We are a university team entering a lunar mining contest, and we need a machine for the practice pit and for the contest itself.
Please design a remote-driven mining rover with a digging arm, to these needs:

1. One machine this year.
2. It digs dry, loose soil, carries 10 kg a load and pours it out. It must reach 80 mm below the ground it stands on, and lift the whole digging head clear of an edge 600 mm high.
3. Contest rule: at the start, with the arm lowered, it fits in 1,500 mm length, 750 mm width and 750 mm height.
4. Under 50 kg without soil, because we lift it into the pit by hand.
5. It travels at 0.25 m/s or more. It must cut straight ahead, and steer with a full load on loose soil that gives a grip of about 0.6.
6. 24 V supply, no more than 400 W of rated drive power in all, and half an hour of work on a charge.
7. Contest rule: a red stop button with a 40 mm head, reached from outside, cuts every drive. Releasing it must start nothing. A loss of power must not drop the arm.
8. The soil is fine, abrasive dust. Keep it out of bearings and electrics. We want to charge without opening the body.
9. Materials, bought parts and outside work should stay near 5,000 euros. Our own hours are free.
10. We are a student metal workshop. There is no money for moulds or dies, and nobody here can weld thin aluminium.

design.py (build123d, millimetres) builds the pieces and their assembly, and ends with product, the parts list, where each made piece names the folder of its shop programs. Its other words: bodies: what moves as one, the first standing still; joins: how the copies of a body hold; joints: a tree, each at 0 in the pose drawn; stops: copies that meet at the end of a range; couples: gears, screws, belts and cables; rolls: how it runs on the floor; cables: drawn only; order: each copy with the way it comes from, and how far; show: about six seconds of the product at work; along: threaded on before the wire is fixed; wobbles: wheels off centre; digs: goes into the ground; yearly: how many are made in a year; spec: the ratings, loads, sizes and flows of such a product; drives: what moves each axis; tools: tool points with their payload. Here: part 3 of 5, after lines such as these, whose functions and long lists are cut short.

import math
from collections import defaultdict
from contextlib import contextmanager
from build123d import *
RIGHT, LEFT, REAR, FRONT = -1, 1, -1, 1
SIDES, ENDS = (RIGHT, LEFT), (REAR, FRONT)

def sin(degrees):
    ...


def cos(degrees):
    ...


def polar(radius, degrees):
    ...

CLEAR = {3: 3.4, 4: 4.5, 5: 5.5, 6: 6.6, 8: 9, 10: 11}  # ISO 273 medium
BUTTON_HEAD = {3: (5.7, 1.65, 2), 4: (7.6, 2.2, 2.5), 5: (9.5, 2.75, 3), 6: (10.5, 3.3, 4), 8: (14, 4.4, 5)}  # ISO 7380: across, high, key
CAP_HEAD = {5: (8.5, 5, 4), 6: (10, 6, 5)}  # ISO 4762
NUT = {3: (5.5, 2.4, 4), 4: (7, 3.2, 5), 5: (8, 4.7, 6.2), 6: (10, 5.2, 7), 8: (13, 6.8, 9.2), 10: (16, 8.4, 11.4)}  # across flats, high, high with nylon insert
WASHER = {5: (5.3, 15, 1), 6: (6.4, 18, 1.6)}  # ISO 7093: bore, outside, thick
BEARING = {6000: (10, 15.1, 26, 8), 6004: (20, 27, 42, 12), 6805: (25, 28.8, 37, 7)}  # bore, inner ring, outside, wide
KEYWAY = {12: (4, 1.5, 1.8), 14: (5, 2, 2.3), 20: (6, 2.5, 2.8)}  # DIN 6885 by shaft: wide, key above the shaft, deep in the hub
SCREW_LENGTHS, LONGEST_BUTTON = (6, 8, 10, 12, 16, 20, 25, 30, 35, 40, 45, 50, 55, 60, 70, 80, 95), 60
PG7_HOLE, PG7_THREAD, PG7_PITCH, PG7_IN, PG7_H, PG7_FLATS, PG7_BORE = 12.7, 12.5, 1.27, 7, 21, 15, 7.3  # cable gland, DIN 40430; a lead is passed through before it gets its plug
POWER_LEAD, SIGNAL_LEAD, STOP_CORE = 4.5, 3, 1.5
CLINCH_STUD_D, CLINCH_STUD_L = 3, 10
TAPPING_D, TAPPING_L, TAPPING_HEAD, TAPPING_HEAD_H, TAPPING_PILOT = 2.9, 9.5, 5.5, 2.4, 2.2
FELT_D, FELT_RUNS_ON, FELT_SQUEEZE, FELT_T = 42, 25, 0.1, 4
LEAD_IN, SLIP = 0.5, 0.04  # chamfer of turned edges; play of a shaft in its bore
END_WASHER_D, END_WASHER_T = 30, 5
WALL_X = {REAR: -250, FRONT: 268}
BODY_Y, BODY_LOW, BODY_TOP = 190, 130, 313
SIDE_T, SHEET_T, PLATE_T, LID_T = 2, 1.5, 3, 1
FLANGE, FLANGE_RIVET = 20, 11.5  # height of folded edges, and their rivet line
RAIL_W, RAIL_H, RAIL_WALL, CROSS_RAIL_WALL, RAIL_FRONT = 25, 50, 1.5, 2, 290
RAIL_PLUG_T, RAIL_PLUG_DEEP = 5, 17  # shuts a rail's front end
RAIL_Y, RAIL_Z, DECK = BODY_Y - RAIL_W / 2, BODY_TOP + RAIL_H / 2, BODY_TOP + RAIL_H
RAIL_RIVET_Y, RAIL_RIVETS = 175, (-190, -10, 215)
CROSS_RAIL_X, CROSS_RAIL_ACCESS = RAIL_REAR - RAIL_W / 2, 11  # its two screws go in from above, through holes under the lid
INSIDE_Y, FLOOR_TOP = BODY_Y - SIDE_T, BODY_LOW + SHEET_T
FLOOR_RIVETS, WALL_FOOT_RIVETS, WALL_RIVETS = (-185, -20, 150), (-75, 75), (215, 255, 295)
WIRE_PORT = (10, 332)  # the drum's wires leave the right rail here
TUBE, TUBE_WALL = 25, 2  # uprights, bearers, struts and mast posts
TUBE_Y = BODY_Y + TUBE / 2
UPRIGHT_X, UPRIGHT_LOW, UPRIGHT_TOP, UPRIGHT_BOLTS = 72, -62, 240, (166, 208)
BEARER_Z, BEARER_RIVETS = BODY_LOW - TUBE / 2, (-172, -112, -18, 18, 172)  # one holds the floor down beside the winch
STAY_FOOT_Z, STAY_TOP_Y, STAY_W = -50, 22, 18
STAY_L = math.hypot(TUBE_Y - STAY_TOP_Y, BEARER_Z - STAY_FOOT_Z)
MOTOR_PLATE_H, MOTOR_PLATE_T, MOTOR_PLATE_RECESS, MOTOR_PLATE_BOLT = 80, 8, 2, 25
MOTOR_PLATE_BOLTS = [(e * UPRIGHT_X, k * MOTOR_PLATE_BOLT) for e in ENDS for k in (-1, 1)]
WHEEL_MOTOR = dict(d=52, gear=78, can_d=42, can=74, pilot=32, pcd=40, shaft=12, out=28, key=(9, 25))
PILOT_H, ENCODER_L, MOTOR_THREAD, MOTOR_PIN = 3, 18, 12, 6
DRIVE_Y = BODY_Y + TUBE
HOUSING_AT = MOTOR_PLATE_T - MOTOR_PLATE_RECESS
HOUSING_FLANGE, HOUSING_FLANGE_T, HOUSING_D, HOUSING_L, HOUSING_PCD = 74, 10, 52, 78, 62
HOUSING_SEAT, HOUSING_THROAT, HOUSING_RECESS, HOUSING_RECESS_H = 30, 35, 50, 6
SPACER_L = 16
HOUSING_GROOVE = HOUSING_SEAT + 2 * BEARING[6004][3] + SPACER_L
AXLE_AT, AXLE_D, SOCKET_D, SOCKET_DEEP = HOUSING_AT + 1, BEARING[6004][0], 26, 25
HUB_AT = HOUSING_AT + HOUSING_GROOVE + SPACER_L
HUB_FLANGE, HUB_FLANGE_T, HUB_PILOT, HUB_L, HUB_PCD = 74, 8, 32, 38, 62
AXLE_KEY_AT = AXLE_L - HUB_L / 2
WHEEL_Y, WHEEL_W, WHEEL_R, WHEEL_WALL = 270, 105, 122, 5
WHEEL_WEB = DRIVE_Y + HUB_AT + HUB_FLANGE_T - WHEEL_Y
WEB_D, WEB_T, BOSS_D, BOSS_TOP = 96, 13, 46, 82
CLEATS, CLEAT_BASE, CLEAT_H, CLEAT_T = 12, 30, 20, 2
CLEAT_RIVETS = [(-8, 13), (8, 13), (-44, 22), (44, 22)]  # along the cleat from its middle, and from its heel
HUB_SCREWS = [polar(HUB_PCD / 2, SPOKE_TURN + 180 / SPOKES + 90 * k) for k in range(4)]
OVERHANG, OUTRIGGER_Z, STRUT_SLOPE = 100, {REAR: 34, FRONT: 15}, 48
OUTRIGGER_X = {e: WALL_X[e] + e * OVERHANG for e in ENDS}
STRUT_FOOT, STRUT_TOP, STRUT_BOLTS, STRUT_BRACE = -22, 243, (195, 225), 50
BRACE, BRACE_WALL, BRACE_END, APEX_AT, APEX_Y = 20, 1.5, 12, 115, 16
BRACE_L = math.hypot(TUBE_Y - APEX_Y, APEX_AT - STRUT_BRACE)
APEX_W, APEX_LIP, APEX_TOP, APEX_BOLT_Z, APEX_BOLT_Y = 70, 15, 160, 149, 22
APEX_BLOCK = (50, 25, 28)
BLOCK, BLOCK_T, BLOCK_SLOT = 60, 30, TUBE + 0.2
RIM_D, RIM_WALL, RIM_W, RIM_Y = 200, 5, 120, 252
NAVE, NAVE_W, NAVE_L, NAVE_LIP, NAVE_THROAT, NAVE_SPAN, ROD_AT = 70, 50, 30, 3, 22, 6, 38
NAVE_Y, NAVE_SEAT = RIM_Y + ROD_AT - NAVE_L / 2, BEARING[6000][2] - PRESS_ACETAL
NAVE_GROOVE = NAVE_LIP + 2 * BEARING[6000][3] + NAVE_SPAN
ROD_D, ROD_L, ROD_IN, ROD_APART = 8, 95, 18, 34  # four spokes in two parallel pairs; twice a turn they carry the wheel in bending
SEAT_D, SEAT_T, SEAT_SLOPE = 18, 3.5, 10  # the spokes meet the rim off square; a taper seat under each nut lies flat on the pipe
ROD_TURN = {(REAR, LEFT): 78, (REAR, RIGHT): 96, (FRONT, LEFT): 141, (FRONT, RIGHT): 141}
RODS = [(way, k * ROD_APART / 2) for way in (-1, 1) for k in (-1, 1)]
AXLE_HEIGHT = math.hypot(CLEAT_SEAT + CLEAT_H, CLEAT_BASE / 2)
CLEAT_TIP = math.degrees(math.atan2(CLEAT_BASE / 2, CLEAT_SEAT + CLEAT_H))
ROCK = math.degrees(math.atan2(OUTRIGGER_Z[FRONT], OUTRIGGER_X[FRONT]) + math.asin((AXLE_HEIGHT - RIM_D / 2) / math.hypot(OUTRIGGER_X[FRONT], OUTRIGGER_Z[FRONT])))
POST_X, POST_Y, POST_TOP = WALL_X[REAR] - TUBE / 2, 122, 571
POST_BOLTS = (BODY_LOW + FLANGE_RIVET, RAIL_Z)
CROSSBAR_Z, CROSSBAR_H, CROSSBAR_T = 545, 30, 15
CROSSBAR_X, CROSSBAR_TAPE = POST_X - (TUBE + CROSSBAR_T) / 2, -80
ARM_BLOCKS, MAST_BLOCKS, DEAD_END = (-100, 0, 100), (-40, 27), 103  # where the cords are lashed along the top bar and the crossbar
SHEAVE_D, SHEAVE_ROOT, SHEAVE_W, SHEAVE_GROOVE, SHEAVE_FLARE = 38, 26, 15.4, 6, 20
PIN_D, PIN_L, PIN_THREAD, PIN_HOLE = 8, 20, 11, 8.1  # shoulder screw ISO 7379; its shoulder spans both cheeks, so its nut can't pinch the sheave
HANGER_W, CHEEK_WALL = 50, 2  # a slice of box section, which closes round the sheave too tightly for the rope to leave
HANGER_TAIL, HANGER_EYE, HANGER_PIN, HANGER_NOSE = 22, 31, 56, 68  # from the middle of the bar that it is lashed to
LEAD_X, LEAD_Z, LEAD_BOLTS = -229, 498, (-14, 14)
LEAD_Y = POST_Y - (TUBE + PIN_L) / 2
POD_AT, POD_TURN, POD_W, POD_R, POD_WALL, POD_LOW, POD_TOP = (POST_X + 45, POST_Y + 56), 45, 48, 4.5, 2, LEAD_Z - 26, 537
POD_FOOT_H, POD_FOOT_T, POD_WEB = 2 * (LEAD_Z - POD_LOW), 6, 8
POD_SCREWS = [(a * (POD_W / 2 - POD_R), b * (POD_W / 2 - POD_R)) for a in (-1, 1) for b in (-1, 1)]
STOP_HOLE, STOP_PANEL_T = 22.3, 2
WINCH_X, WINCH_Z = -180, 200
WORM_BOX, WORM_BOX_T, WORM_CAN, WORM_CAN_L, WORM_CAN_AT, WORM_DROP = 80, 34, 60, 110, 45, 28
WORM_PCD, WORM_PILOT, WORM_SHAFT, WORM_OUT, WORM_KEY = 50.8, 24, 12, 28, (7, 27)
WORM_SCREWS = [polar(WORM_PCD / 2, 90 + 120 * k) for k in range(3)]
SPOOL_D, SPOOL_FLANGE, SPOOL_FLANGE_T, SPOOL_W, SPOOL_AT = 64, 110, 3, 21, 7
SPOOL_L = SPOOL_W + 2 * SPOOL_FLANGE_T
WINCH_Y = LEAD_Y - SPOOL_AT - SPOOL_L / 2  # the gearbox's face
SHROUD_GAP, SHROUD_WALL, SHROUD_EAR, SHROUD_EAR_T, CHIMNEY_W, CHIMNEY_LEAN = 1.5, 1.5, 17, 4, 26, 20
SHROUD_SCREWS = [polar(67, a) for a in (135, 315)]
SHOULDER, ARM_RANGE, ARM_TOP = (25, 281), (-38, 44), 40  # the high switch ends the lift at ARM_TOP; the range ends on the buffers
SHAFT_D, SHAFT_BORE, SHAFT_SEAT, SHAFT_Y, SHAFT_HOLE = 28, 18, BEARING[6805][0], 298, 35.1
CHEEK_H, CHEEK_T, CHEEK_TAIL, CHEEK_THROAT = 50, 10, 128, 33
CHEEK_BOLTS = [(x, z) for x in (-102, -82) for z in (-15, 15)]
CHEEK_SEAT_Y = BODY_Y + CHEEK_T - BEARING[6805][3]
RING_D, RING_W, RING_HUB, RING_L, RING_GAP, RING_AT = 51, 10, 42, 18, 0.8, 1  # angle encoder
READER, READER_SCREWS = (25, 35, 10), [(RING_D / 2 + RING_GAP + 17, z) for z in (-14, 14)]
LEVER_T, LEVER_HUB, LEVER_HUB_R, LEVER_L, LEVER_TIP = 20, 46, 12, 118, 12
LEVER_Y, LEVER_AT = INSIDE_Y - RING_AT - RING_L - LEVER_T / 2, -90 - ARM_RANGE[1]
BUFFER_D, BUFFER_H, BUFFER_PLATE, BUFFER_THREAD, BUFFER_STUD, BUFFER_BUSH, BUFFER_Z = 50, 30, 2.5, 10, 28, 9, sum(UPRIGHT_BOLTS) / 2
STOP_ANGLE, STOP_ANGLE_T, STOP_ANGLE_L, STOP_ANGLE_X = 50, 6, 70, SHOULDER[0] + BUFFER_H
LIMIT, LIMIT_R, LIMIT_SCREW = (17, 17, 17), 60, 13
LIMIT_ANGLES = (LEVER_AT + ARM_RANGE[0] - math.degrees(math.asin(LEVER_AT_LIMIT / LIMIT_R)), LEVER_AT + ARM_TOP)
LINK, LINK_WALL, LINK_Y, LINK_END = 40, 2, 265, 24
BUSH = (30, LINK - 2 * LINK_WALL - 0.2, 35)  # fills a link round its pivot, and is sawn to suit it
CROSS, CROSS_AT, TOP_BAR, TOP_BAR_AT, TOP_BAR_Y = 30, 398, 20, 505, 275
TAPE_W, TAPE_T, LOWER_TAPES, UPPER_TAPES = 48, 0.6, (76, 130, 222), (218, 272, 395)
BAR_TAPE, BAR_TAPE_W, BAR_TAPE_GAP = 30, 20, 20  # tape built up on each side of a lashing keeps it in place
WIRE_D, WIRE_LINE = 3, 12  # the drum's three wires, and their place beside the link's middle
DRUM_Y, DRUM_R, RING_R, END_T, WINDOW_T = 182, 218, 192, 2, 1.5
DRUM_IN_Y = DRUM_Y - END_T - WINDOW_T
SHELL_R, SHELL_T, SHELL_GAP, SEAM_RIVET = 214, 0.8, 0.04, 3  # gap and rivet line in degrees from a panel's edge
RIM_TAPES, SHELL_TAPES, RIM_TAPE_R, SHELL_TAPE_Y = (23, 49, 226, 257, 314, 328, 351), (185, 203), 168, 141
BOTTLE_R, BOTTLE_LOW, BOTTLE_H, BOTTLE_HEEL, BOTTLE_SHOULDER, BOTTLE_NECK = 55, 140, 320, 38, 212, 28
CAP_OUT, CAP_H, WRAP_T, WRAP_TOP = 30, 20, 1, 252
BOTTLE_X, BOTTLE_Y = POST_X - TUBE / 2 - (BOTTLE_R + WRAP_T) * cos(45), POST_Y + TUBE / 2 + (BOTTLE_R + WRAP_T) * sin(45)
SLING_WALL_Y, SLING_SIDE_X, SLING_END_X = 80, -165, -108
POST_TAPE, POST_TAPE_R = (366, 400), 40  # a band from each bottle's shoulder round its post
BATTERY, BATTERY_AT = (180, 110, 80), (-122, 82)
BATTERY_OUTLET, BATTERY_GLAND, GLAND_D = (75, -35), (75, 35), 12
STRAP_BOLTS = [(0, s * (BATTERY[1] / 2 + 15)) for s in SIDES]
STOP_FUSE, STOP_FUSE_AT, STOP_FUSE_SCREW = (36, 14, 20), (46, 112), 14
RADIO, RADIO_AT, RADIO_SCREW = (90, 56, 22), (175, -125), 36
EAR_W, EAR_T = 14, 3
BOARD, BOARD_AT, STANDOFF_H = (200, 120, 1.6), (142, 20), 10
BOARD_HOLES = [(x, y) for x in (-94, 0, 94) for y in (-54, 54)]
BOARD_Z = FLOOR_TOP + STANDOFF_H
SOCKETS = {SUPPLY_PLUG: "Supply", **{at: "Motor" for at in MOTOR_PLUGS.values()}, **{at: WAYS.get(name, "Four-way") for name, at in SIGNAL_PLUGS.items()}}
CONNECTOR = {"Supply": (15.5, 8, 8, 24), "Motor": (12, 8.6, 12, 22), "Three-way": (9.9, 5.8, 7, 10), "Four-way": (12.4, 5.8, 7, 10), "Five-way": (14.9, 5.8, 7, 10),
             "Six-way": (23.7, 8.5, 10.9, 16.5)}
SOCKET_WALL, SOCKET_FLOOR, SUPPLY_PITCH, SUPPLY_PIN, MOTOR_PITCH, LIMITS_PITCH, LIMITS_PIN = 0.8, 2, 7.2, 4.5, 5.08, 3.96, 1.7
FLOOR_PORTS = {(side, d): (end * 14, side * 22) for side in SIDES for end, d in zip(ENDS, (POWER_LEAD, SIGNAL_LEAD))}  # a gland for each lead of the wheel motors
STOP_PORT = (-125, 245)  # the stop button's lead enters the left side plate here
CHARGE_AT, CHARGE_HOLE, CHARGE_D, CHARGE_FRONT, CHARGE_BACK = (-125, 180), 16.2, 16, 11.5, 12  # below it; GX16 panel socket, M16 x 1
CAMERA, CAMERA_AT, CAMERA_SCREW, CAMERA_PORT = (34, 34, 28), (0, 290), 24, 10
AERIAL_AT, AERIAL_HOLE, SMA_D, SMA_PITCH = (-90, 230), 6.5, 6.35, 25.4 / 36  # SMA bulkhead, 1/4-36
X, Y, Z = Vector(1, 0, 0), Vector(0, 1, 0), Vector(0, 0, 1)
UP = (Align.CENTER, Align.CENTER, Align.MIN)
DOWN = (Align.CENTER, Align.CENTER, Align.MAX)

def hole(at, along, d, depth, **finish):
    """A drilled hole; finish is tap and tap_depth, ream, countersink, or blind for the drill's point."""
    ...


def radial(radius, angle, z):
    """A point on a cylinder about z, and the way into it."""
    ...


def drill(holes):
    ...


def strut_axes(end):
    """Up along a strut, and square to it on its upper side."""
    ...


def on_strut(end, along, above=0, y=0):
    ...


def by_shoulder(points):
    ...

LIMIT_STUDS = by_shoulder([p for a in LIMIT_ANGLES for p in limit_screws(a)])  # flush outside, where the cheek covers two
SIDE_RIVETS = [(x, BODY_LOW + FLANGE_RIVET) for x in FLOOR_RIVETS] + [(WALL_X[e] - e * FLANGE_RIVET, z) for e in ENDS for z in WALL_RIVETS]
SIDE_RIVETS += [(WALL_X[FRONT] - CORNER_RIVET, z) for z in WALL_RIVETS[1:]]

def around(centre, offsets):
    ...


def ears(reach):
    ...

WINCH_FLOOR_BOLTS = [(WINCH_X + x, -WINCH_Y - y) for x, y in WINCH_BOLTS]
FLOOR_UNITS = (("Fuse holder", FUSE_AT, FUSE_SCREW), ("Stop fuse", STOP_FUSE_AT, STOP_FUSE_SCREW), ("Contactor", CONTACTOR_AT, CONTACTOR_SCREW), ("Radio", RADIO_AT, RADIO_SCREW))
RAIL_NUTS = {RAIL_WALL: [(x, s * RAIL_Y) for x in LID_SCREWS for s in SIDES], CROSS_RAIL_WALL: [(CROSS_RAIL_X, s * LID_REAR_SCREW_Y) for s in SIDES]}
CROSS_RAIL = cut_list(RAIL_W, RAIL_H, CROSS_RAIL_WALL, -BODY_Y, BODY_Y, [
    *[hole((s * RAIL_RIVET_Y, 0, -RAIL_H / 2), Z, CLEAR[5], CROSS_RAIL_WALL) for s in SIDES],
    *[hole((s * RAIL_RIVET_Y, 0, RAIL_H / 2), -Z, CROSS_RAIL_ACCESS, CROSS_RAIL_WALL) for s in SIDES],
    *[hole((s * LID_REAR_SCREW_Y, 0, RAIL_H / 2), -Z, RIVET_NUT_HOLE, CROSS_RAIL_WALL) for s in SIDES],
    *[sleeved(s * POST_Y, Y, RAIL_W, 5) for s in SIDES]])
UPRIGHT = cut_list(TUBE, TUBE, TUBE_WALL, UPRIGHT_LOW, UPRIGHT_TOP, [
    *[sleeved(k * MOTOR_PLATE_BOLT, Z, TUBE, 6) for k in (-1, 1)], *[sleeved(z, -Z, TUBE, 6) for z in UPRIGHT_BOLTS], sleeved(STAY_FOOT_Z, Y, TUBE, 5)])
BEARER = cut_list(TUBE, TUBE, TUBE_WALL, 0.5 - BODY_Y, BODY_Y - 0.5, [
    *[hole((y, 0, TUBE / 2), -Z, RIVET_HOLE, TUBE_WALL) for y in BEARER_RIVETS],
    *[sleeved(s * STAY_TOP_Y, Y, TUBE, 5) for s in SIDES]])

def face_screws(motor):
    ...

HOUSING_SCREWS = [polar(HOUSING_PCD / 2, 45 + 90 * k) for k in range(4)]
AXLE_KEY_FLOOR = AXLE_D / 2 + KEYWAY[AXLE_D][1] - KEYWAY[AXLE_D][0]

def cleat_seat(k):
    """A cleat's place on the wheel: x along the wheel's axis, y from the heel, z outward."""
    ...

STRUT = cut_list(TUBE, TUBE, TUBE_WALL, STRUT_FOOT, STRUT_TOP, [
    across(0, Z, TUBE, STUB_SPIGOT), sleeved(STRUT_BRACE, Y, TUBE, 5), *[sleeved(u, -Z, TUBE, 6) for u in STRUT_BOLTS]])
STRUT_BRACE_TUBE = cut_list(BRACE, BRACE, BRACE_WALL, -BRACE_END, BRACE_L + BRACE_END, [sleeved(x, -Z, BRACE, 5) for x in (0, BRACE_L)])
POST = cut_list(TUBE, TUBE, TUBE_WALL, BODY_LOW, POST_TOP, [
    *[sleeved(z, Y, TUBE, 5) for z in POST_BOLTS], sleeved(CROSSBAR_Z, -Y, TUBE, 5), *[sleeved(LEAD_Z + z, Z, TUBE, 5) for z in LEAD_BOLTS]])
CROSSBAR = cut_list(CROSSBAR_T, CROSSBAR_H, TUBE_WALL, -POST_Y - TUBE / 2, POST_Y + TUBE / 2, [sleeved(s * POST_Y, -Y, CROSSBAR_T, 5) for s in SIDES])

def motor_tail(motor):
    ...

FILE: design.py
def make_gearmotor(motor):
    """Gearbox, motor and encoder, with the gland for its flying leads at the back."""
    with BuildPart() as case:
        Cylinder(motor["d"] / 2, motor["gear"], align=DOWN)
        Cylinder(motor["can_d"] / 2, motor["gear"] + motor["can"], align=DOWN)
        Cylinder(0.45 * motor["can_d"], -motor_tail(motor), align=DOWN)
        chamfer(case.edges().filter_by(GeomType.CIRCLE).group_by(SortBy.RADIUS)[-1], 0.8)
        Cylinder(motor["pilot"] / 2, PILOT_H, align=UP)
        with Locations((0, 0, motor_tail(motor))):
            Cylinder(GLAND_D / 2, MOTOR_PIN, align=DOWN)
        with Locations(*face_screws(motor)):
            Cylinder(2.5, MOTOR_THREAD, align=DOWN, mode=Mode.SUBTRACT)
        Cylinder(motor["shaft"] / 2 + 0.05, 4 * MOTOR_THREAD, mode=Mode.SUBTRACT)
    return case.part


def make_output_shaft(d, out, key):
    """A gearbox's output shaft with its key."""
    wide, proud, _ = KEYWAY[d]
    with BuildPart() as shaft:
        with Locations((0, 0, -2 * MOTOR_THREAD)):
            Cylinder(d / 2, out + 2 * MOTOR_THREAD, align=UP)
        chamfer(shaft.edges().sort_by(Axis.Z)[-1], LEAD_IN)
        with BuildSketch(Plane.YZ):
            with Locations((0, sum(key) / 2)):
                SlotOverall(key[1] - key[0], wide - 0.03, rotation=90)
        extrude(amount=d / 2 + proud)
    return shaft.part


WORM_TAIL = WORM_CAN_AT + WORM_CAN_L


def make_worm_motor():
    with BuildPart() as case:
        Cylinder(WORM_BOX / 2, WORM_BOX_T, align=DOWN)
        fillet(case.edges().sort_by(Axis.Z)[0], 6)
        with Locations(Plane((0, -WORM_DROP, -WORM_CAN / 2 - 1), z_dir=X)):
            with Locations((0, 0, -WORM_BOX / 2)):
                Cylinder(14, WORM_BOX / 2 + WORM_CAN_AT, align=UP)
            with Locations((0, 0, WORM_CAN_AT)):
                Cylinder(WORM_CAN / 2, WORM_CAN_L, align=UP)
            with Locations((0, 0, WORM_TAIL)):
                Cylinder(10, MOTOR_PIN, align=UP)
        Cylinder(WORM_PILOT / 2, PLATE_T, align=UP)
        with Locations(*WORM_SCREWS):
            Cylinder(3, MOTOR_THREAD, align=DOWN, mode=Mode.SUBTRACT)
        Cylinder(WORM_SHAFT / 2 + 0.05, 4 * MOTOR_THREAD, mode=Mode.SUBTRACT)
    return case.part


def make_encoder_ring():
    with BuildPart() as ring:
        Cylinder(RING_D / 2, RING_W, align=UP)
        Cylinder(RING_HUB / 2, RING_L, align=UP)
        Cylinder(SHAFT_D / 2 + SLIP, RING_L, align=UP, mode=Mode.SUBTRACT)
        drill([hole(*radial(RING_HUB / 2, 0, RING_L - 4), 4, RING_HUB / 2)])
    return ring.part


def make_encoder_reader():
    with BuildPart() as reader:
        with Locations((RING_D / 2 + RING_GAP, 0, 0)):
            Box(*READER, align=(Align.MIN, Align.CENTER, Align.MIN))
        fillet(reader.edges().filter_by(Axis.Z), 1.5)
        drill([hole((*p, 0), Z, CLEAR[3], READER[2]) for p in READER_SCREWS])
    return reader.part


def eared_box(size, reach, screw):
    """A case on z = 0 with a fixing ear on each side."""
    with BuildPart() as case:
        Box(*size, align=UP)
        fillet(case.edges().filter_by(Axis.Z), 2.5)
        with BuildSketch():
            SlotCenterToCenter(2 * reach, min(EAR_W, 2.6 * screw), rotation=90)
        extrude(amount=EAR_T)
        drill([hole((*p, 0), Z, CLEAR[screw], EAR_T + 1) for p in ears(reach)])
    return case.part


def make_limit_switch():
    return eared_box(LIMIT, LIMIT_SCREW, 3)


def make_radio():
    return eared_box(RADIO, RADIO_SCREW, 4)


STUD_APART, STUD_H = 26, 10


def make_studded(size, reach, coil=False):
    """The fuse holder or the contactor: two M6 studs on top, and the coil's two spade tags."""
    with BuildPart() as unit:
        add(eared_box(size, reach, 4))
        with Locations(*[(k * STUD_APART / 2, 0, size[2]) for k in (-1, 1)]):
            Cylinder(5, 4, align=UP)
            Cylinder(3, STUD_H, align=UP)
        if coil:
            with Locations(*[(0, k * STUD_APART / 2, size[2]) for k in (-1, 1)]):
                Box(6.3, 0.8, STUD_H, align=UP)
    return unit.part


def make_stop_fuse():
    with BuildPart() as holder:
        add(eared_box(STOP_FUSE, STOP_FUSE_SCREW, 4))
        with Locations(*[(k * STUD_APART / 2, 0, STOP_FUSE[2]) for k in (-1, 1)]):
            Box(0.8, 6.3, STUD_H, align=UP)
    return holder.part


def keyed(kind, inset):
    """A connector's outline; two bevelled corners let it go in one way only."""
    length, wide, _, _ = CONNECTOR[kind]
    with BuildSketch() as outline:
        Rectangle(length - 2 * inset, wide - 2 * inset)
        chamfer(outline.vertices().group_by(Axis.X)[0], (wide - 2 * inset) / 4)
    return outline.sketch


def make_socket(kind):
    with BuildPart() as socket:
        extrude(keyed(kind, 0), amount=CONNECTOR[kind][2])
        extrude(Pos(0, 0, SOCKET_FLOOR) * keyed(kind, SOCKET_WALL), amount=CONNECTOR[kind][2], mode=Mode.SUBTRACT)
    return socket.part


def make_plug(kind):
    _, _, mouth, top = CONNECTOR[kind]
    with BuildPart() as body:
        extrude(Pos(0, 0, SOCKET_FLOOR) * keyed(kind, SOCKET_WALL), amount=mouth - SOCKET_FLOOR)
        extrude(Pos(0, 0, mouth) * keyed(kind, 0), amount=top - mouth)
    return body.part


def make_camera():
    with BuildPart() as camera:
        add(eared_box(CAMERA, CAMERA_SCREW, 4))
        Cylinder(8, CAMERA[2] + 12, align=UP)
        with Locations((0, 0, CAMERA[2] + 12)):
            Cylinder(6, 2, align=DOWN, mode=Mode.SUBTRACT)
    return camera.part


def make_aerial():
    """A stub aerial on its bulkhead socket."""
    with BuildPart() as aerial:
        with BuildSketch(Plane.XZ):
            Polygon((0, 50), (3, 50), (4.5, 47), (5, 10), (6, 10), (6, 0), (SMA_D / 2, 0), (SMA_D / 2, -8), (0, -8), align=None)
        revolve(axis=Axis.Z)
    return aerial.part


def make_aerial_nut():
    with BuildPart() as nut:
        with BuildSketch():
            RegularPolygon(4, 6, major_radius=False)
            Circle(SMA_D / 2, mode=Mode.SUBTRACT)
        extrude(amount=3)
    return nut.part


def make_battery():
    """No metal is bare: its outlet is a shrouded socket, and the charging lead leaves through a gland."""
    with BuildPart() as battery:
        Box(*BATTERY, align=UP)
        fillet(battery.edges().filter_by(Axis.Z), 5)
        with Locations((*BATTERY_GLAND, BATTERY[2])):
            Cylinder(GLAND_D / 2, MOTOR_PIN, align=UP)
    return battery.part


def make_charge_socket():
    """Its flange bears on the back of the panel, at z = 0."""
    with BuildPart() as socket:
        Cylinder(CHARGE_D / 2, CHARGE_FRONT, align=UP)
        Cylinder(9.5, 2.5, align=DOWN)
        Cylinder(CHARGE_D / 2, 7.5, align=DOWN)
        with Locations((0, 0, 1)):
            Cylinder(6.6, CHARGE_FRONT, align=UP, mode=Mode.SUBTRACT)
        with Locations(*[(*p, -CHARGE_BACK) for p in ears(3.8)]):
            Cylinder(1, CHARGE_BACK + CHARGE_FRONT - 2, align=UP)
    return socket.part


def make_charge_nut():
    with BuildPart() as nut:
        with BuildSketch():
            RegularPolygon(9, 6, major_radius=False)
            Circle(CHARGE_D / 2, mode=Mode.SUBTRACT)
        extrude(amount=2)
    return nut.part


def make_charge_cap():
    with BuildPart() as cap:
        with Locations((0, 0, 2)):
            Cylinder(CHARGE_D / 2 + 2, 8.5, align=DOWN)
        fillet(cap.edges().sort_by(Axis.Z)[-1], 1.5)
        Cylinder(CHARGE_D / 2 - 0.1, CHARGE_FRONT, align=DOWN, mode=Mode.SUBTRACT)
    return cap.part


STOP_D, STOP_COLLAR, STOP_COLLAR_H, STOP_HEAD, STOP_HEAD_H, STOP_RISE, STOP_TRAVEL, STOP_NECK, STOP_DEEP = 22, 29.5, 11, 40, 19, 39, 5, 13, 47


def make_stop_body():
    with BuildPart() as body:
        Cylinder(STOP_COLLAR / 2, STOP_COLLAR_H, align=UP)
        fillet(body.edges().group_by(Axis.Z)[-1], 1.2)
        Cylinder(STOP_D / 2, STOP_NECK, align=DOWN)
        with Locations((0, 0, STOP_COLLAR_H)):
            Cylinder(0.41 * STOP_D + 0.15, 2 * STOP_TRAVEL + 2, mode=Mode.SUBTRACT)
    return body.part


def make_stop_head():
    with BuildPart() as head:
        with Locations((0, 0, STOP_RISE)):
            Cylinder(STOP_HEAD / 2, STOP_HEAD_H, align=DOWN)
        fillet(head.edges().group_by(Axis.Z)[-1], STOP_HEAD_H / 2)
        with Locations((0, 0, STOP_COLLAR_H - 0.8)):
            Cylinder(0.41 * STOP_D, STOP_RISE - STOP_COLLAR_H - 2, align=UP)
    return head.part


def make_stop_nut():
    with BuildPart() as nut:
        with BuildSketch(Plane.XY.offset(-STOP_PANEL_T)):
            Circle(14.5)
            with PolarLocations(14.5, 12):
                Circle(1.45, mode=Mode.SUBTRACT)
            Circle(STOP_D / 2, mode=Mode.SUBTRACT)
        extrude(amount=-6)
    return nut.part


def make_stop_contacts():
    with BuildPart() as contacts:
        with Locations((0, 0, -STOP_NECK)):
            Box(STOP_COLLAR, STOP_COLLAR, 6, align=DOWN)
            Box(9.7, 38, STOP_DEEP - STOP_NECK, align=DOWN)
    return contacts.part

def bottle_body(grow):
    """The bottle's section up to its neck, or that of a layer over it."""
    r, neck = BOTTLE_R + grow, BOTTLE_NECK / 2 + grow
    with BuildSketch(Plane.XZ) as section:
        with BuildLine():
            Line((0, -grow), (BOTTLE_R - BOTTLE_HEEL, -grow))
            RadiusArc((BOTTLE_R - BOTTLE_HEEL, -grow), (r, BOTTLE_HEEL), -BOTTLE_HEEL - grow)
            Line((r, BOTTLE_HEEL), (r, BOTTLE_SHOULDER))
            reach = 80 + grow
            turn = math.degrees(math.acos(1 - (r - neck) / reach))
            top = (neck, BOTTLE_SHOULDER + reach * sin(turn))
            RadiusArc((r, BOTTLE_SHOULDER), top, -reach)
            Polyline(top, (neck, BOTTLE_H - 2), (0, BOTTLE_H - 2), (0, -grow))
        make_face()
    return section.sketch


def make_bottle():
    """A 2 litre bottle, full, with its PCO 28 neck."""
    with BuildPart() as bottle:
        revolve(bottle_body(0), Axis.Z)
        with Locations((0, 0, BOTTLE_H - CAP_H - 3)):
            Cylinder(16.5, 2, align=UP)
    return bottle.part


def make_bottle_cap():
    with BuildPart() as cap:
        Cylinder(CAP_OUT / 2 + 0.5, CAP_H, align=DOWN)
        fillet(cap.edges().sort_by(Axis.Z)[-1], 1.5)
        with PolarLocations(CAP_OUT / 2 + 0.6, 24):
            Box(1, 1.4, 2 * CAP_H - 8, mode=Mode.SUBTRACT)
        with Locations((0, 0, -2)):
            Cylinder(BOTTLE_NECK / 2, CAP_H, align=DOWN, mode=Mode.SUBTRACT)
    return cap.part


def make_bottle_wrap():
    """Cloth tape wound round the bottle from its foot to its shoulder."""
    with BuildPart() as wrap:
        revolve(bottle_body(WRAP_T), Axis.Z)
        split(bisect_by=Plane.XY.offset(WRAP_TOP), keep=Keep.BOTTOM)
        revolve(bottle_body(0), Axis.Z, mode=Mode.SUBTRACT)
    return wrap.part


def tangent_point(point, centre, radius, hand):
    away = Vector(point) - Vector(centre)
    turn = math.degrees(math.atan2(away.Y, away.X)) + hand * math.degrees(math.acos(radius / away.length))
    return Vector(centre) + Vector(*polar(radius, turn))


def make_dust_wrap():
    """Cloth tape across the rear wall, round both bottles and onto the side plates; drawn as one smooth layer"""
    centre, low = (BOTTLE_X, BOTTLE_Y), BOTTLE_LOW + BOTTLE_HEEL
    with BuildPart() as wrap:
        with BuildSketch(Plane.XY.offset(low)):
            with BuildLine():
                ends = []
                for grow in (0, WRAP_T):
                    r, wall, plate = BOTTLE_R + WRAP_T + grow, (WALL_X[REAR] - grow, SLING_WALL_Y - grow), (SLING_SIDE_X + grow / 4, BODY_Y + grow)
                    inner, outer = tangent_point(wall, centre, r, -1), tangent_point(plate, centre, r, 1)
                    Polyline((wall[0], 0), wall, inner)
                    ThreePointArc(inner, (BOTTLE_X - r, BOTTLE_Y), outer)
                    Polyline(outer, plate, (SLING_END_X, plate[1]))
                    ends.append(((wall[0], 0), (SLING_END_X, plate[1])))
                for a, b in zip(*ends):
                    Line(a, b)
            make_face()
        extrude(amount=DECK - low)
        with BuildSketch(Plane.XZ.offset(-BODY_Y + 1)):  # its lower edge climbs past the strut
            Polygon((-272, low - 1), (SLING_END_X + 1, low - 1), (SLING_END_X + 1, 290), (-190, 240), align=None)
        extrude(amount=-BOTTLE_R, mode=Mode.SUBTRACT)
        with BuildSketch(Plane.YZ.offset(WALL_X[REAR])):  # and past the apex bracket
            Polygon((-1, low - 1), (SLING_WALL_Y - 20, low - 1), (APEX_W / 2 + 3, OUTRIGGER_Z[REAR] + APEX_TOP + 2), (-1, OUTRIGGER_Z[REAR] + APEX_TOP + 2), align=None)
        extrude(amount=2 * WRAP_T, both=True, mode=Mode.SUBTRACT)
        mirror(about=Plane.XZ)
    return wrap.part


def tape_round(plane, corners, kept=None):
    """The section of cloth tape laid round an outline, or on the stretch of it that lies in a box, given by two corners."""
    with BuildSketch(plane) as section:
        inside = Polygon(*corners, align=None, mode=Mode.PRIVATE)
        offset(inside, TAPE_T, kind=Kind.INTERSECTION)
        add(inside, mode=Mode.SUBTRACT)
        if kept:
            with Locations(kept[0]):
                Rectangle(kept[1][0] - kept[0][0], kept[1][1] - kept[0][1], align=Align.MIN, mode=Mode.INTERSECT)
    return section.sketch


def tube_tape(w, h, over=(), kept=None):
    """One width of tape on a box section along x; over are the corners where it rises over wires or screw heads."""
    with BuildPart() as tape:
        extrude(tape_round(Plane.YZ, [(-w / 2, -h / 2), (w / 2, -h / 2), (w / 2, h / 2), *over, (-w / 2, h / 2)], kept), amount=TAPE_W / 2, both=True)
    return tape.part


def make_post_tape():
    """In the bottle's axes, with its post towards +x; both ends run onto the bottle's shoulder."""
    half = TUBE * cos(45)
    post = BOTTLE_R + WRAP_T + half
    ends = [tuple(tangent_point((post, s * half), (0, 0), POST_TAPE_R, s))[:2] for s in SIDES]
    corners = [ends[0], (post, -half), (post + half, 0), (post, half), ends[1]]
    with BuildPart() as tape:
        extrude(tape_round(Plane.XY.offset(POST_TAPE[0] - BOTTLE_LOW), corners, ((ends[0][0] + 1, -BOTTLE_R), (2 * post, BOTTLE_R))), amount=POST_TAPE[1] - POST_TAPE[0])
        revolve(bottle_body(WRAP_T), Axis.Z, mode=Mode.SUBTRACT)
    return tape.part


WIRE_HUMP, WIRE_TOP = 1.5 * WIRE_D + 0.6, LINK / 2 + WIRE_D + 0.6


def make_link_tape(wires):
    """A turn of cloth tape round an arm link; on the right arm it holds the drum's wires down."""
    return tube_tape(LINK, LINK, [(WIRE_LINE + WIRE_HUMP, WIRE_TOP), (WIRE_LINE - WIRE_HUMP, WIRE_TOP), (-4, LINK / 2)] if wires else [])


def make_knee_tape():
    """From the back of the right lower link onto the knee plate, over the wires and a bolt's head."""
    plate = LINK / 2 + PLATE_T
    over = [(LINK / 2, plate), (WIRE_LINE + WIRE_HUMP, WIRE_TOP + PLATE_T), *[(y, plate + CAP_HEAD[6][1] + 0.1) for y in (CAP_HEAD[6][0] / 2, -LINK / 2 + 1)]]
    return tube_tape(LINK, LINK, over, ((-LINK / 4, -LINK / 2), (LINK, LINK)))


def make_strut_tape():
    """Over the top of a rear strut and the heads of its bolts."""
    across_head, high, _ = BUTTON_HEAD[6]
    return tube_tape(TUBE, TUBE, [(k * across_head / 2, TUBE / 2 + high + 0.1) for k in (1, -1)], ((-TUBE, -TUBE / 2), (TUBE, TUBE)))


def make_crossbar_tape():
    return tube_tape(CROSSBAR_T, CROSSBAR_H)


def make_bar_tape():
    """Many turns of narrow tape, drawn as one lump"""
    with BuildPart() as tape:
        with BuildSketch():
            RectangleRounded(BAR_TAPE, BAR_TAPE, 8)
        extrude(amount=BAR_TAPE_W / 2, both=True)
        fillet(tape.edges().filter_by(Plane.XY), 3)
        Box(TOP_BAR, TOP_BAR, BAR_TAPE_W, mode=Mode.SUBTRACT)
    return tape.part


def make_rim_tape(reach):
    """A strip folded over the drum's rim, as far in as reach; it lies on the shell if that is past the drum's end."""
    rim = [(0, 0), (SHELL_R, 0), (SHELL_R, DRUM_IN_Y), (DRUM_R, DRUM_IN_Y), (DRUM_R, DRUM_Y), (0, DRUM_Y)]
    arc = math.degrees(TAPE_W / DRUM_R)
    with BuildPart() as tape:
        revolve(tape_round(Plane.XZ.rotated((0, 0, -arc / 2)), rim, ((RIM_TAPE_R, reach), (2 * DRUM_R, 2 * DRUM_Y))), Axis.Z, arc)
    return tape.part


# ---------------------------------------------------------------- places, in the order of assembly

POSE = Pos(0, 0, AXLE_HEIGHT) * Rot(0, ROCK, 0)
HAND, END = {RIGHT: "right", LEFT: "left"}, {REAR: "rear", FRONT: "front"}
FLIP, OUT_OF_TOP = Rot(180, 0, 0), [Z * 280]
PLACES, BODIES, JOINS, JOINTS, ORDER = defaultdict(list), defaultdict(list, chassis=[]), [], [], [[]]


def point(p):
    return [round(v, 3) for v in (POSE * Pos(p)).position]


def heading(v):
    return [round(c, 6) for c in Vector(v).normalized().rotate(Axis.Y, ROCK)]


def frame(origin, z, x):
    return Location(Plane(origin, x_dir=x, z_dir=z))


def outward(side, at, y, angle=0):
    """A place at (x, z) whose z points away from the middle plane, its x turned up from the front by angle."""
    return frame((at[0], side * y, at[1]), Y * side, (cos(angle), 0, sin(angle)))


def layer(place, side, y, t):
    """Shifts a place whose z runs to the right, for a plate of thickness t that begins y from the middle plane."""
    return place * Pos(0, 0, y if side == RIGHT else -y - t)


def facing(place, side, y):
    """Likewise, for a head that bears on a face y from the middle plane."""
    return place * Pos(0, 0, -side * y) * (FLIP if side == LEFT else Pos())


def spots(place, points, z=0):
    return [place * Pos(*p, z) for p in points]


def copy_of(name, place, body):
    PLACES[name].append(POSE * place)
    BODIES[body].append(f"{name}-{len(PLACES[name])}")
    return BODIES[body][-1]


def turned(place, way):
    return (place * Pos(way)).position - place.position


def step(copies, way, travel, then=()):
    """then: further moves on the way out, for what lies deep in the body."""
    path = [[round(c * move.length, 3) for c in heading(move)] for move in (Vector(way).normalized() * travel, *then)]
    ORDER[-1].append({"put": copies, "path": path} if then else {"put": copies, "from": heading(way), "travel": travel})


def put(name, places, body="chassis", way=Z, travel=40, then=()):
    """Copies that come along way, in their own axes; those that come the same way share a step. Gives the last."""
    steps = defaultdict(list)
    for place in places if isinstance(places, list) else [places]:
        steps[tuple(round(v, 6) for v in turned(place, way))].append(copy_of(name, place, body))
    for along, same in steps.items():
        step(same, along, travel, then)
    return BODIES[body][-1]


def unit(parts, place, way=Z, travel=40):
    """The parts of one bought unit, each (name, body) or (name, body, shift)."""
    copies = [copy_of(name, place * (shift[0] if shift else Pos()), body) for name, body, *shift in parts]
    step(copies, turned(place, way), travel)
    return copies


def wind(name, place, onto, body="chassis"):
    tape = copy_of(name, place, body)
    ORDER[-1].append({"put": [tape], "in_place": "wound"})
    JOINS.extend([tape, other, "glue"] for other in onto)
    return tape


@contextmanager
def group(name, way, travel, then=()):
    """What is put inside is built on the bench, and then comes along way."""
    ORDER.append([])
    yield
    steps = ORDER.pop()
    ORDER[-1].append({"group": name, "steps": steps})
    step(["@" + name], way, travel, then)


def put_tube(name, stock, place, body="chassis", way=Z, travel=40, then=(), bush=None):
    """A box section. On the bench its crush sleeves are set in through one wall, and a link's bush from its open end, all with retaining compound."""
    with group(f"{name.lower()} {len(PLACES[name]) + 1} with sleeves", turned(place, way), travel, then):
        tube = put(name, place, body)
        for h in (h for h in stock["holes"] if "sleeve" in h):
            seat = frame(h["at"] + h["along"] * (h["depth"] - stock["wall"]), -h["along"], X)
            JOINS.append([put(f"Crush sleeve {h['depth'] - 2 * stock['wall']:g}", place * seat, body, travel=h["depth"]), tube, "glue"])
        for x in (h["at"].X for h in stock["holes"] if "ream" in h):
            JOINS.append([put(bush, place * Pos(x, 0), body, X if x else -X, LINK_END + BUSH[0]), tube, "glue"])
    return tube


def hinge(name, on, at, axis=Y, **words):
    JOINTS.append({"name": name, "type": "hinge", "on": on, "moves": name, "at": point(at), "axis": heading(axis), **words})


def screws(seats, d, length, body="chassis", kind="Screw"):
    """Those that get no lock nut are bought with a nylon locking patch, since liquid threadlocker would crack the drum's windows."""
    return put(f"{kind} M{d}x{length}", seats, body, travel=length + 2)


def nuts(seats, d, body="chassis", then=(), washer=False):
    if washer:
        put(f"Washer M{d}", seats, body, travel=16)
        seats = [seat * Pos(0, 0, WASHER[d][2]) for seat in seats]
    put(f"Lock nut M{d}", seats, body, travel=28 if then else 16, then=then)


def bolts(seats, d, grip, body="chassis", then=(), washer=False):
    """Screws through a stack, with nylon-insert nuts behind it."""
    length = next(n for n in SCREW_LENGTHS if n >= grip + (WASHER[d][2] if washer else 0) + NUT[d][2] + 0.5)
    screws(seats, d, length, body, "Screw" if length <= LONGEST_BUTTON else "Cap screw")
    nuts([seat * Pos(0, 0, -grip) * FLIP for seat in seats], d, body, then, washer)


def rivets(seats, grip, body="chassis"):
    put(f"Rivet grip {grip:g}", seats, body, travel=grip + 6)


def clinch(seats, sheet, body="chassis"):
    JOINS.extend([put("Clinch nut M5", seat, body, travel=4), sheet, "press"] for seat in seats)


def on_plastic(seats, length, body, kind="Screw"):
    """M5 screws on large washers."""
    put("Washer M5", seats, body, travel=5)
    screws([seat * Pos(0, 0, WASHER[5][2]) for seat in seats], 5, length, body, kind)


def bearing(number, place, inner, outer, way=Z, travel=60):
    return unit([(f"Bearing {number} inner ring", inner), (f"Bearing {number} outer ring", outer)], place, way, travel)


def on_round(place, radius, angle, z):
    """The seat of a head on a cylinder about the z of place."""
    return place * frame((*polar(radius, angle), z), (*polar(1, angle), 0), Z)


def gland(seat, panel, lead):
    """A cable gland on a panel's outer face, and its nut behind."""
    unit([("Cable gland", "chassis"), (f"Gland seal {lead:g}", "chassis"), ("Gland ring", "chassis")], seat, travel=PG7_IN + 2)
    put("Gland nut", seat * Pos(0, 0, -panel) * FLIP, travel=PG7_IN + 2)


def build_stop_button():
    pod, top = Pos(*POD_AT, POD_LOW), STOP_PLACE
    JOINTS.append({"name": "stop button", "type": "slide", "on": "chassis", "moves": "stop button", "at": point(top.position + Z * STOP_RISE),
                   "axis": heading(-Z), "range": [0, STOP_TRAVEL], "holds_by": ["Stop button head-1", "Stop button body-1"]})
    with group("stop pod", Y, 30):
        put("Stop pod", pod)
        gland(pod * FLIP, POD_WALL, POWER_LEAD)
        with group("stop panel", Z, 60):
            put("Stop panel", top * Pos(0, 0, -STOP_PANEL_T))
            unit([("Stop button body", "chassis"), ("Stop button head", "stop button")], top)
            put("Stop button nut", top, way=-Z)
            put("Stop button contacts", top, way=-Z)
        put("Tapping screw", spots(top, POD_SCREWS), travel=TAPPING_L + 2)
    bolts([frame((POST_X, POST_Y - TUBE / 2, LEAD_Z + z), -Y, X) for z in LEAD_BOLTS], 5, TUBE + POD_FOOT_T, washer=True)


def build_panel():
    """The gland for the stop button's lead, and the charging socket, which is reached with the lid on."""
    gland(outward(LEFT, STOP_PORT, BODY_Y), SIDE_T, POWER_LEAD)
    back = outward(LEFT, CHARGE_AT, INSIDE_Y)
    socket = put("Charge socket", back, way=-Z)
    put("Charge socket nut", back * Pos(0, 0, SIDE_T))
    JOINS.append([put("Charge socket cap", back * Pos(0, 0, CHARGE_FRONT)), socket, "press"])


def build_side(side):
    """A side plate with its rail and the cheek for the shoulder's bearing. Gives the cheek."""
    with group(f"{HAND[side]} side", Y * side, 160):
        plate = put(f"Side plate {HAND[side]}", SIDE * Pos(0, 0, -side * BODY_Y))
        clinch([Pos(CROSS_RAIL_X, side * RAIL_RIVET_Y, BODY_TOP - SIDE_T) * FLIP], plate)
        if side == LEFT:
            studs = [facing(SIDE * Pos(*p), side, BODY_Y) * FLIP for p in LIMIT_STUDS]
            JOINS.extend([put("Clinch stud M3x10", stud, way=-Z, travel=CLINCH_STUD_L + 2), plate, "press"] for stud in studs)
        top_rail = put(f"Rail {HAND[side]}", Pos(0, side * RAIL_Y, RAIL_Z))
        JOINS.append([put("Rail plug", frame((RAIL_FRONT - RAIL_PLUG_T, side * RAIL_Y, RAIL_Z), X, Z), travel=RAIL_PLUG_DEEP + 2), top_rail, "press"])
        rivets([Pos(x, side * RAIL_RIVET_Y, BODY_TOP - SIDE_T) * FLIP for x in RAIL_RIVETS], SIDE_T + RAIL_WALL)
        at_shoulder = outward(side, SHOULDER, BODY_Y)
        with group(f"{HAND[side]} cheek", Y * side, 20):
            cheek = put("Shoulder cheek", at_shoulder)
            JOINS.append([put("Pilot ring", at_shoulder, way=-Z, travel=10), cheek, "press"])
        bolts(spots(at_shoulder, CHEEK_BOLTS, CHEEK_T), 5, CHEEK_T + SIDE_T)
        if side == LEFT:
            inside = SIDE * Pos(*SHOULDER, -INSIDE_Y)
            put("Encoder reader", inside)
            bolts([facing(SIDE * Pos(*p), side, BODY_Y) for p in by_shoulder(READER_SCREWS)], 3, SIDE_T + READER[2])
            put("Limit switch", [inside * Rot(0, 0, a) * Pos(LIMIT_R, 0) for a in LIMIT_ANGLES])
            nuts([stud * Pos(0, 0, SIDE_T + EAR_T) for stud in studs], 3)
            build_panel()
        else:
            port = SIDE * Pos(*WIRE_PORT)
            for seat in (port * Pos(0, 0, BODY_Y), port * Pos(0, 0, BODY_Y - RAIL_W) * FLIP):
                JOINS.append([put("Grommet 1.5", seat, travel=8), top_rail, "snap"])
    rivets([facing(SIDE * Pos(*p), side, BODY_Y) for p in SIDE_RIVETS], SIDE_T + SHEET_T)
    return cheek


def build_body():
    floor = Pos(0, 0, BODY_LOW)
    put("Floor", floor)
    for e in ENDS:
        put_tube("Bearer", BEARER, frame((e * UPRIGHT_X, 0, BEARER_Z), Z, Y), way=-Z)
    rivets([Pos(e * UPRIGHT_X, y, FLOOR_TOP) for e in ENDS for y in BEARER_RIVETS], SHEET_T + TUBE_WALL)
    for (_, d), at in FLOOR_PORTS.items():
        gland(floor * Pos(*at) * FLIP, SHEET_T, d)
    build_electrics()
    for e in ENDS:
        put(f"Wall {END[e]}", frame((WALL_X[e], 0, 0), X * -e, Y * -e), way=-Z)
        rivets([frame((WALL_X[e], y, BODY_LOW + FLANGE_RIVET), X * e, Y) for y in WALL_FOOT_RIVETS], 2 * SHEET_T)
    cheeks = {LEFT: build_side(LEFT)}
    with group("shoulder shaft", -Y, 160):
        shaft = put("Shoulder shaft", LOWER, "shoulder")
        for s in SIDES:
            lever = SIDE * Pos(*SHOULDER, -s * LEVER_Y - LEVER_T / 2) * Rot(0, 0, LEVER_AT)
            put("Stop lever", lever, "shoulder", Z * -s, 160)
            bolts([lever * frame((0, -LEVER_HUB / 2, LEVER_T / 2), -Y, X)], 8, LEVER_HUB, "shoulder")
        ring = SIDE * Pos(*SHOULDER, RING_AT - INSIDE_Y)
        put("Encoder ring", ring, "shoulder", -Z, 160)
        screws([on_round(ring, SHAFT_D / 2 + 6, 0, RING_L - 4)], 4, 6, "shoulder", "Set screw")
    cheeks[RIGHT] = build_side(RIGHT)
    for s in SIDES:
        inner, outer = bearing(6805, outward(s, SHOULDER, CHEEK_SEAT_Y), "shoulder", "chassis", travel=110)
        JOINS.extend([[inner, shaft, "press"], [outer, cheeks[s], "press"]])
    put_tube("Cross rail", CROSS_RAIL, frame((CROSS_RAIL_X, 0, RAIL_Z), Z, Y), travel=60)
    put("Screw M5x8", [Pos(CROSS_RAIL_X, s * RAIL_RIVET_Y, BODY_TOP + CROSS_RAIL_WALL) for s in SIDES], travel=RAIL_H + 10)
    for wall, points in RAIL_NUTS.items():
        put(f"Rivet nut M4 grip {wall:g}", spots(Pos(), points, DECK), travel=12)


def build_stop(side):
    """A buffer for the arm, on an angle that shares the bolts of the front upright."""
    bracket = frame((STOP_ANGLE_X, side * INSIDE_Y, BUFFER_Z), X, Z * side)
    with group(f"{HAND[side]} arm stop", X, 20, [Z * 20, Y * -45 * side, *OUT_OF_TOP]):
        put("Stop bracket", bracket)
        seat = bracket * Pos(0, INSIDE_Y - LEVER_Y)
        unit([("Stop buffer stud", "chassis"), ("Stop buffer", "chassis"), ("Stop buffer cap", "chassis")], seat * FLIP)
        put(f"Lock nut M{BUFFER_THREAD}", seat * Pos(0, 0, STOP_ANGLE_T), travel=BUFFER_STUD)


def build_drive(side):
    body = f"{HAND[side]} wheel"
    hinge(body, "chassis", (0, side * WHEEL_Y, 0))
    for e in ENDS:
        put_tube("Upright", UPRIGHT, frame((e * UPRIGHT_X, side * TUBE_Y, 0), Y * side, Z))
        grip, way_out = TUBE + SIDE_T, OUT_OF_TOP
        if e == FRONT:
            build_stop(side)
            grip, way_out = grip + STOP_ANGLE_T, [Y * -10 * side, *OUT_OF_TOP]
        bolts([outward(side, (e * UPRIGHT_X, z), DRIVE_Y) for z in UPRIGHT_BOLTS], 6, grip, then=way_out)
    for e in ENDS:
        stay = frame((e * (UPRIGHT_X + TUBE / 2), side * TUBE_Y, STAY_FOOT_Z), X * e, (0, side * (STAY_TOP_Y - TUBE_Y), BEARER_Z - STAY_FOOT_Z))
        put("Stay", stay)
        bolts(spots(stay, [(0, 0), (STAY_L, 0)], PLATE_T), 5, TUBE + PLATE_T, washer=True)
    fixed = outward(side, (0, 0), DRIVE_Y)
    turning = outward(side, (0, 0), DRIVE_Y, ROCK - 90 + side * CLEAT_TIP)  # it stands on one cleat
    seat, wide = HOUSING_AT + HOUSING_SEAT, BEARING[6004][3]
    with group(f"{HAND[side]} drive", Y * side, 200):
        put("Motor plate", fixed)
        unit([("Wheel motor", "chassis"), ("Wheel motor shaft", body, fixed.inverse() * turning)], fixed, -Z)
        screws(spots(fixed, face_screws(WHEEL_MOTOR), HOUSING_AT), 5, 16, kind="Cap screw")
        with group(f"{HAND[side]} bearing cartridge", Y * side, 40):  # pressed together before it meets the gearbox
            axle = put("Axle", turning * Pos(0, 0, AXLE_AT), body)
            for z in (seat, seat + wide + SPACER_L):
                JOINS.append([bearing(6004, turning * Pos(0, 0, z), body, "chassis", travel=100)[0], axle, "press"])
                put("Axle spacer", turning * Pos(0, 0, z + wide), body, travel=90)
            housing = put("Bearing housing", fixed * Pos(0, 0, HOUSING_AT), way=-Z, travel=90)
            put("Circlip 42", fixed * Pos(0, 0, HOUSING_AT + HOUSING_GROOVE), travel=60)
        screws(spots(fixed, HOUSING_SCREWS, HOUSING_AT + HOUSING_FLANGE_T), 5, 16, kind="Cap screw")
        JOINS.append([put("Felt ring", fixed * Pos(0, 0, HOUSING_AT + HOUSING_L - FELT_T - 0.5), travel=60), housing, "glue"])
        put("Axle key", turning * frame((AXLE_KEY_FLOOR, 0, AXLE_AT + AXLE_KEY_AT), X, Z), body, travel=10)
        put("Wheel hub", turning * Pos(0, 0, HUB_AT), body)
        put("End washer", turning * Pos(0, 0, HUB_AT + HUB_L), body)
        screws([turning * Pos(0, 0, HUB_AT + HUB_L + END_WASHER_T)], 8, 20, body)
    bolts(spots(fixed, MOTOR_PLATE_BOLTS, MOTOR_PLATE_T), 6, MOTOR_PLATE_T + TUBE, then=[Z * -150])
    wheel = turning * Pos(0, 0, WHEEL_Y - DRIVE_Y)
    with group(f"{HAND[side]} drive wheel", Y * side, 100):
        web = put("Drive wheel", wheel, body)
        JOINS.extend([put(f"Crush sleeve {WEB_T - TUBE_WALL}", at, body, travel=WHEEL_W), web, "glue"] for at in spots(wheel, HUB_SCREWS, WHEEL_WEB))
        for k in range(CLEATS):
            put("Cleat", wheel * cleat_seat(k), body, travel=10)
            rivets(spots(wheel * cleat_seat(k), CLEAT_RIVETS, CLEAT_T), CLEAT_T + WHEEL_WALL, body)
    on_plastic(spots(wheel, HUB_SCREWS, WHEEL_WEB + WEB_T), 25, body, "Cap screw")


def build_outrigger(end, side):
    body, centre = f"{END[end]} {HAND[side]} outrigger", (OUTRIGGER_X[end], OUTRIGGER_Z[end])
    hinge(body, "chassis", on_strut(end, 0, 0, side * RIM_Y))
    up, above = strut_axes(end)
    strut = frame(on_strut(end, 0, 0, side * TUBE_Y), Y * side, up)
    stub = strut * Pos(0, 0, TUBE / 2)
    tube = put_tube("Strut", STRUT, strut)
    bolts([stub * Pos(u, 0) for u in STRUT_BOLTS], 6, TUBE + SIDE_T, then=[X * -5 * end, *OUT_OF_TOP])
    if end == REAR:
        wind("Strut tape", strut * Pos(STRUT_TOP - TAPE_W / 2 - 2, 0), [tube])
    put("Axle block", stub, way=-Z)
    put("Stub axle", stub)
    screws([stub * Pos(0, 0, -BLOCK_T) * FLIP], 8, 20)
    foot, apex = [on_strut(end, u, (TUBE + BRACE) / 2, side * y) for u, y in ((STRUT_BRACE, TUBE_Y), (APEX_AT, APEX_Y))]
    brace = frame(foot, above, apex - foot)
    put_tube("Brace", STRUT_BRACE_TUBE, brace)
    bolts([brace * Pos(0, 0, BRACE / 2)], 5, BRACE + TUBE, washer=True)
    bolts([brace * Pos(BRACE_L, 0, BRACE / 2)], 5, BRACE + PLATE_T + APEX_BLOCK[2] * (end == REAR), washer=end == REAR)
    nave, wide = outward(side, centre, NAVE_Y, ROD_TURN[end, side]), BEARING[6000][3]
    # Where the seats' slanted faces cross the spokes: the inner one lies in the pipe with its rim, the outer one on its crown
    inside = math.sqrt((RIM_D / 2 - RIM_WALL) ** 2 - ((ROD_APART + SEAT_D) / 2) ** 2) + SEAT_D / 2 * sin(SEAT_SLOPE) / cos(SEAT_SLOPE)
    outside = (RIM_D - ROD_APART * sin(SEAT_SLOPE)) / 2 / cos(SEAT_SLOPE)

    def on_rods(reach, look=1):
        """Places on the spokes, with z out along them, or with look = -1 towards the nave."""
        return [nave * frame((way * reach, aside, NAVE_L / 2), X * way * look, Y * -aside * look) for way, aside in RODS]

    with group(body + " wheel", Y * side, 120):
        block = put("Nave", nave, body)
        JOINS.append([bearing(6000, nave * Pos(0, 0, NAVE_LIP), "chassis", body)[1], block, "press"])
        put("Nave spacer", nave * Pos(0, 0, NAVE_LIP + wide), travel=60)
        JOINS.append([bearing(6000, nave * Pos(0, 0, NAVE_GROOVE - wide), "chassis", body)[1], block, "press"])
        put("Circlip 26", nave * Pos(0, 0, NAVE_GROOVE), body)
        put(f"Nut M{ROD_D}", on_rods(NAVE / 2), body, travel=8)
        put("Rim", nave * Pos(0, 0, RIM_Y - NAVE_Y), body, travel=100)
        put("Taper seat", on_rods(inside, -1), body, travel=8)
        put(f"Lock nut M{ROD_D}", on_rods(inside - SEAT_T, -1), body, travel=8)
        put("Spoke rod", on_rods(NAVE / 2 - ROD_IN + ROD_L), body, travel=ROD_L)
        put("Taper seat", on_rods(outside), body, travel=16)
        put(f"Lock nut M{ROD_D}", on_rods(outside + SEAT_T), body, travel=12)
    put("Washer M5", nave * Pos(0, 0, NAVE_GROOVE))
    screws([nave * Pos(0, 0, NAVE_GROOVE + WASHER[5][2])], 5, 12)


def build_outriggers(end):
    put("Apex bracket", frame((WALL_X[end], 0, OUTRIGGER_Z[end]), Z, X * end), way=X)
    bolts([frame((WALL_X[end] + end * PLATE_T, s * APEX_BOLT_Y, OUTRIGGER_Z[end] + APEX_BOLT_Z), X * end, Y) for s in SIDES], 5, PLATE_T + SHEET_T, then=OUT_OF_TOP)
    if end == REAR:
        block = frame(on_strut(end, APEX_AT, TUBE / 2 - PLATE_T), -strut_axes(end)[1], Y)
        with group("sleeved apex block", Y, 60):
            apex = put("Apex block", block)
            JOINS.extend([put(f"Crush sleeve {APEX_BLOCK[2] - TUBE_WALL}", block * Pos(s * APEX_Y, 0), travel=30), apex, "press"] for s in SIDES)
    for s in SIDES:
        build_outrigger(end, s)


def build_sheave(name, centre, on):
    """A sheave between two cheeks, on its shoulder screw."""
    hinge(name, on, centre.position, turned(centre, Z))
    seat = centre * Pos(0, 0, -PIN_L / 2)
    put("Sheave", centre * Pos(0, 0, -SHEAVE_W / 2), name, X, SHEAVE_D)
    put("Sheave pin", seat, on, travel=PIN_L + PIN_THREAD + 1)
    nuts([seat * FLIP], 6, on, washer=True)


def hung_blocks():
    """The blocks as they are reeved, each (name, body, y, place). One swings on its cord until its sheave lies in the plane of its two falls."""
    blocks = [(f"arm block {k}", "shoulder", y) for k, y in enumerate(ARM_BLOCKS, 1)] + [(f"mast block {k}", "chassis", y) for k, y in enumerate(MAST_BLOCKS, 1)]
    blocks.sort(key=lambda block: block[2])
    points = [Vector(LEAD_X, -LEAD_Y, LEAD_Z + SHEAVE_R), *[(BARS[on][0] * Pos(0, 0, -y)).position for _, on, y in blocks], Vector(CROSSBAR_X, DEAD_END, CROSSBAR_Z)]
    for block, before, at, after in zip(blocks, points, points[1:], points[2:]):
        first, second = (before - at).normalized(), (after - at).normalized()
        square = first.cross(second)
        yield *block, frame(at, square * math.copysign(1, square.Z), first + second)


def build_blocks():
    for name, on, _, place in BLOCKS:
        JOINTS.append({"name": name, "type": "ball", "on": on, "moves": name, "at": point(place.position), "axis": heading(-Y), "slack": True})
        with group(name, turned(place, X), 30):
            put("Sheave hanger", place, name)
            build_sheave(name.replace("block", "sheave"), place * Pos(HANGER_PIN, 0), name)

def build_mast():
    back = POST_X - TUBE / 2
    for s in SIDES:
        put_tube("Post", POST, frame((POST_X, s * POST_Y, 0), Y, Z), way=-Y)
        for z, behind in zip(POST_BOLTS, (SHEET_T, RAIL_W)):
            bolts([frame((back, s * POST_Y, z), -X, Y)], 5, TUBE + SHEET_T + behind, then=OUT_OF_TOP)
    crossbar = put_tube("Crossbar", CROSSBAR, frame((CROSSBAR_X, 0, CROSSBAR_Z), Z, Y), way=Y)
    bolts([frame((back - CROSSBAR_T, s * POST_Y, CROSSBAR_Z), -X, Y) for s in SIDES], 5, CROSSBAR_T + TUBE)
    wind("Crossbar tape", frame((CROSSBAR_X, CROSSBAR_TAPE, CROSSBAR_Z), Z, Y), [crossbar])
    plate = SIDE * Pos(POST_X, LEAD_Z, LEAD_Y + PIN_L / 2) * FLIP
    for name, z in (("Lead plate", 0), ("Rope keeper", CHEEK_WALL), ("Lead plate", PIN_L - CHEEK_WALL)):
        put(name, plate * Pos(0, 0, z))
    bolts([plate * Pos(0, z, PIN_L) for z in LEAD_BOLTS], 5, PIN_L + TUBE)
    build_sheave("lead sheave", LEAD_PLACE * FLIP, "chassis")
    build_stop_button()


def build_winch():
    hinge("winch", "chassis", (WINCH_X, 0, WINCH_Z), -Y)
    face = SIDE * Pos(WINCH_X, WINCH_Z, WINCH_Y)
    with group("winch unit", X, 27, OUT_OF_TOP):
        bracket = put("Winch bracket", face)
        clinch(spots(Pos(), WINCH_FLOOR_BOLTS, FLOOR_TOP + PLATE_T) + [seat * FLIP for seat in spots(face, SHROUD_SCREWS)], bracket)
        unit([("Winch motor", "chassis"), ("Winch motor shaft", "winch")], face, -Z)
        screws(spots(face, WORM_SCREWS, PLATE_T), 6, 12)
        put("Spool", SPOOL_PLACE, "winch")
        put("Set screw M5x10", on_round(SPOOL_PLACE, WORM_SHAFT / 2 + 10, 180, SPOOL_L / 2), "winch", travel=SPOOL_D)
        put("Spool shroud", face * Pos(0, 0, PLATE_T))
        on_plastic(spots(face, SHROUD_SCREWS, PLATE_T + SHROUD_EAR_T), 12, "chassis")
    screws([Pos(*p, BODY_LOW) * FLIP for p in WINCH_FLOOR_BOLTS], 5, 8)


def build_electrics():
    floor = Pos(0, 0, FLOOR_TOP)
    for name, at, reach in FLOOR_UNITS:
        put(name, floor * Pos(*at))
        bolts(spots(floor, around(at, ears(reach)), EAR_T), 4, EAR_T + SHEET_T)
    feet = around(BOARD_AT, BOARD_HOLES)
    put("Standoff", spots(floor, feet))
    screws([Pos(*p, BODY_LOW) * FLIP for p in feet], 3, 6)
    top = Pos(*BOARD_AT, BOARD_Z + BOARD[2])
    with group("controller", Z, 40):
        board = put("Controller board", Pos(*BOARD_AT, BOARD_Z))
        JOINS.extend([put(f"{kind} socket", top * Pos(*at), travel=10), board, "solder"] for at, kind in SOCKETS.items())
    screws(spots(top, BOARD_HOLES), 3, 6)
    for kind in CONNECTOR:
        put(f"{kind} plug", spots(top, [at for at in SOCKETS if SOCKETS[at] == kind]), travel=15)


def build_battery():
    seat = Pos(*BATTERY_AT, FLOOR_TOP)
    outlet = seat * Pos(*BATTERY_OUTLET, BATTERY[2])
    with group("battery", Z, 260):
        JOINS.append([put("Battery", seat), put("Supply socket", outlet, travel=10), "glue"])  # potted in the pack as sold
    with group("battery clamp", Z, 92, [Y * -25, *OUT_OF_TOP]):
        strap = put("Battery strap", seat)
        clinch(spots(seat, STRAP_BOLTS, SHEET_T), strap)
        JOINS.append([put("Battery pad", seat * Pos(0, 0, BATTERY[2] - 1), way=-Z, travel=90), strap, "glue"])
    screws([Pos(*p, BODY_LOW) * FLIP for p in around(BATTERY_AT, STRAP_BOLTS)], 5, 6)
    put("Supply plug", outlet, travel=15)


def build_camera():
    camera = frame((WALL_X[FRONT], -CAMERA_AT[0], CAMERA_AT[1]), X, Y)
    put("Camera", camera)
    bolts(spots(camera, ears(CAMERA_SCREW), EAR_T), 4, EAR_T + SHEET_T, then=OUT_OF_TOP)
    aerial = frame((WALL_X[FRONT], -AERIAL_AT[0], AERIAL_AT[1]), X, Y)
    put("Aerial", aerial)
    put("Aerial nut", aerial * Pos(0, 0, -SHEET_T) * FLIP, travel=30, then=OUT_OF_TOP)
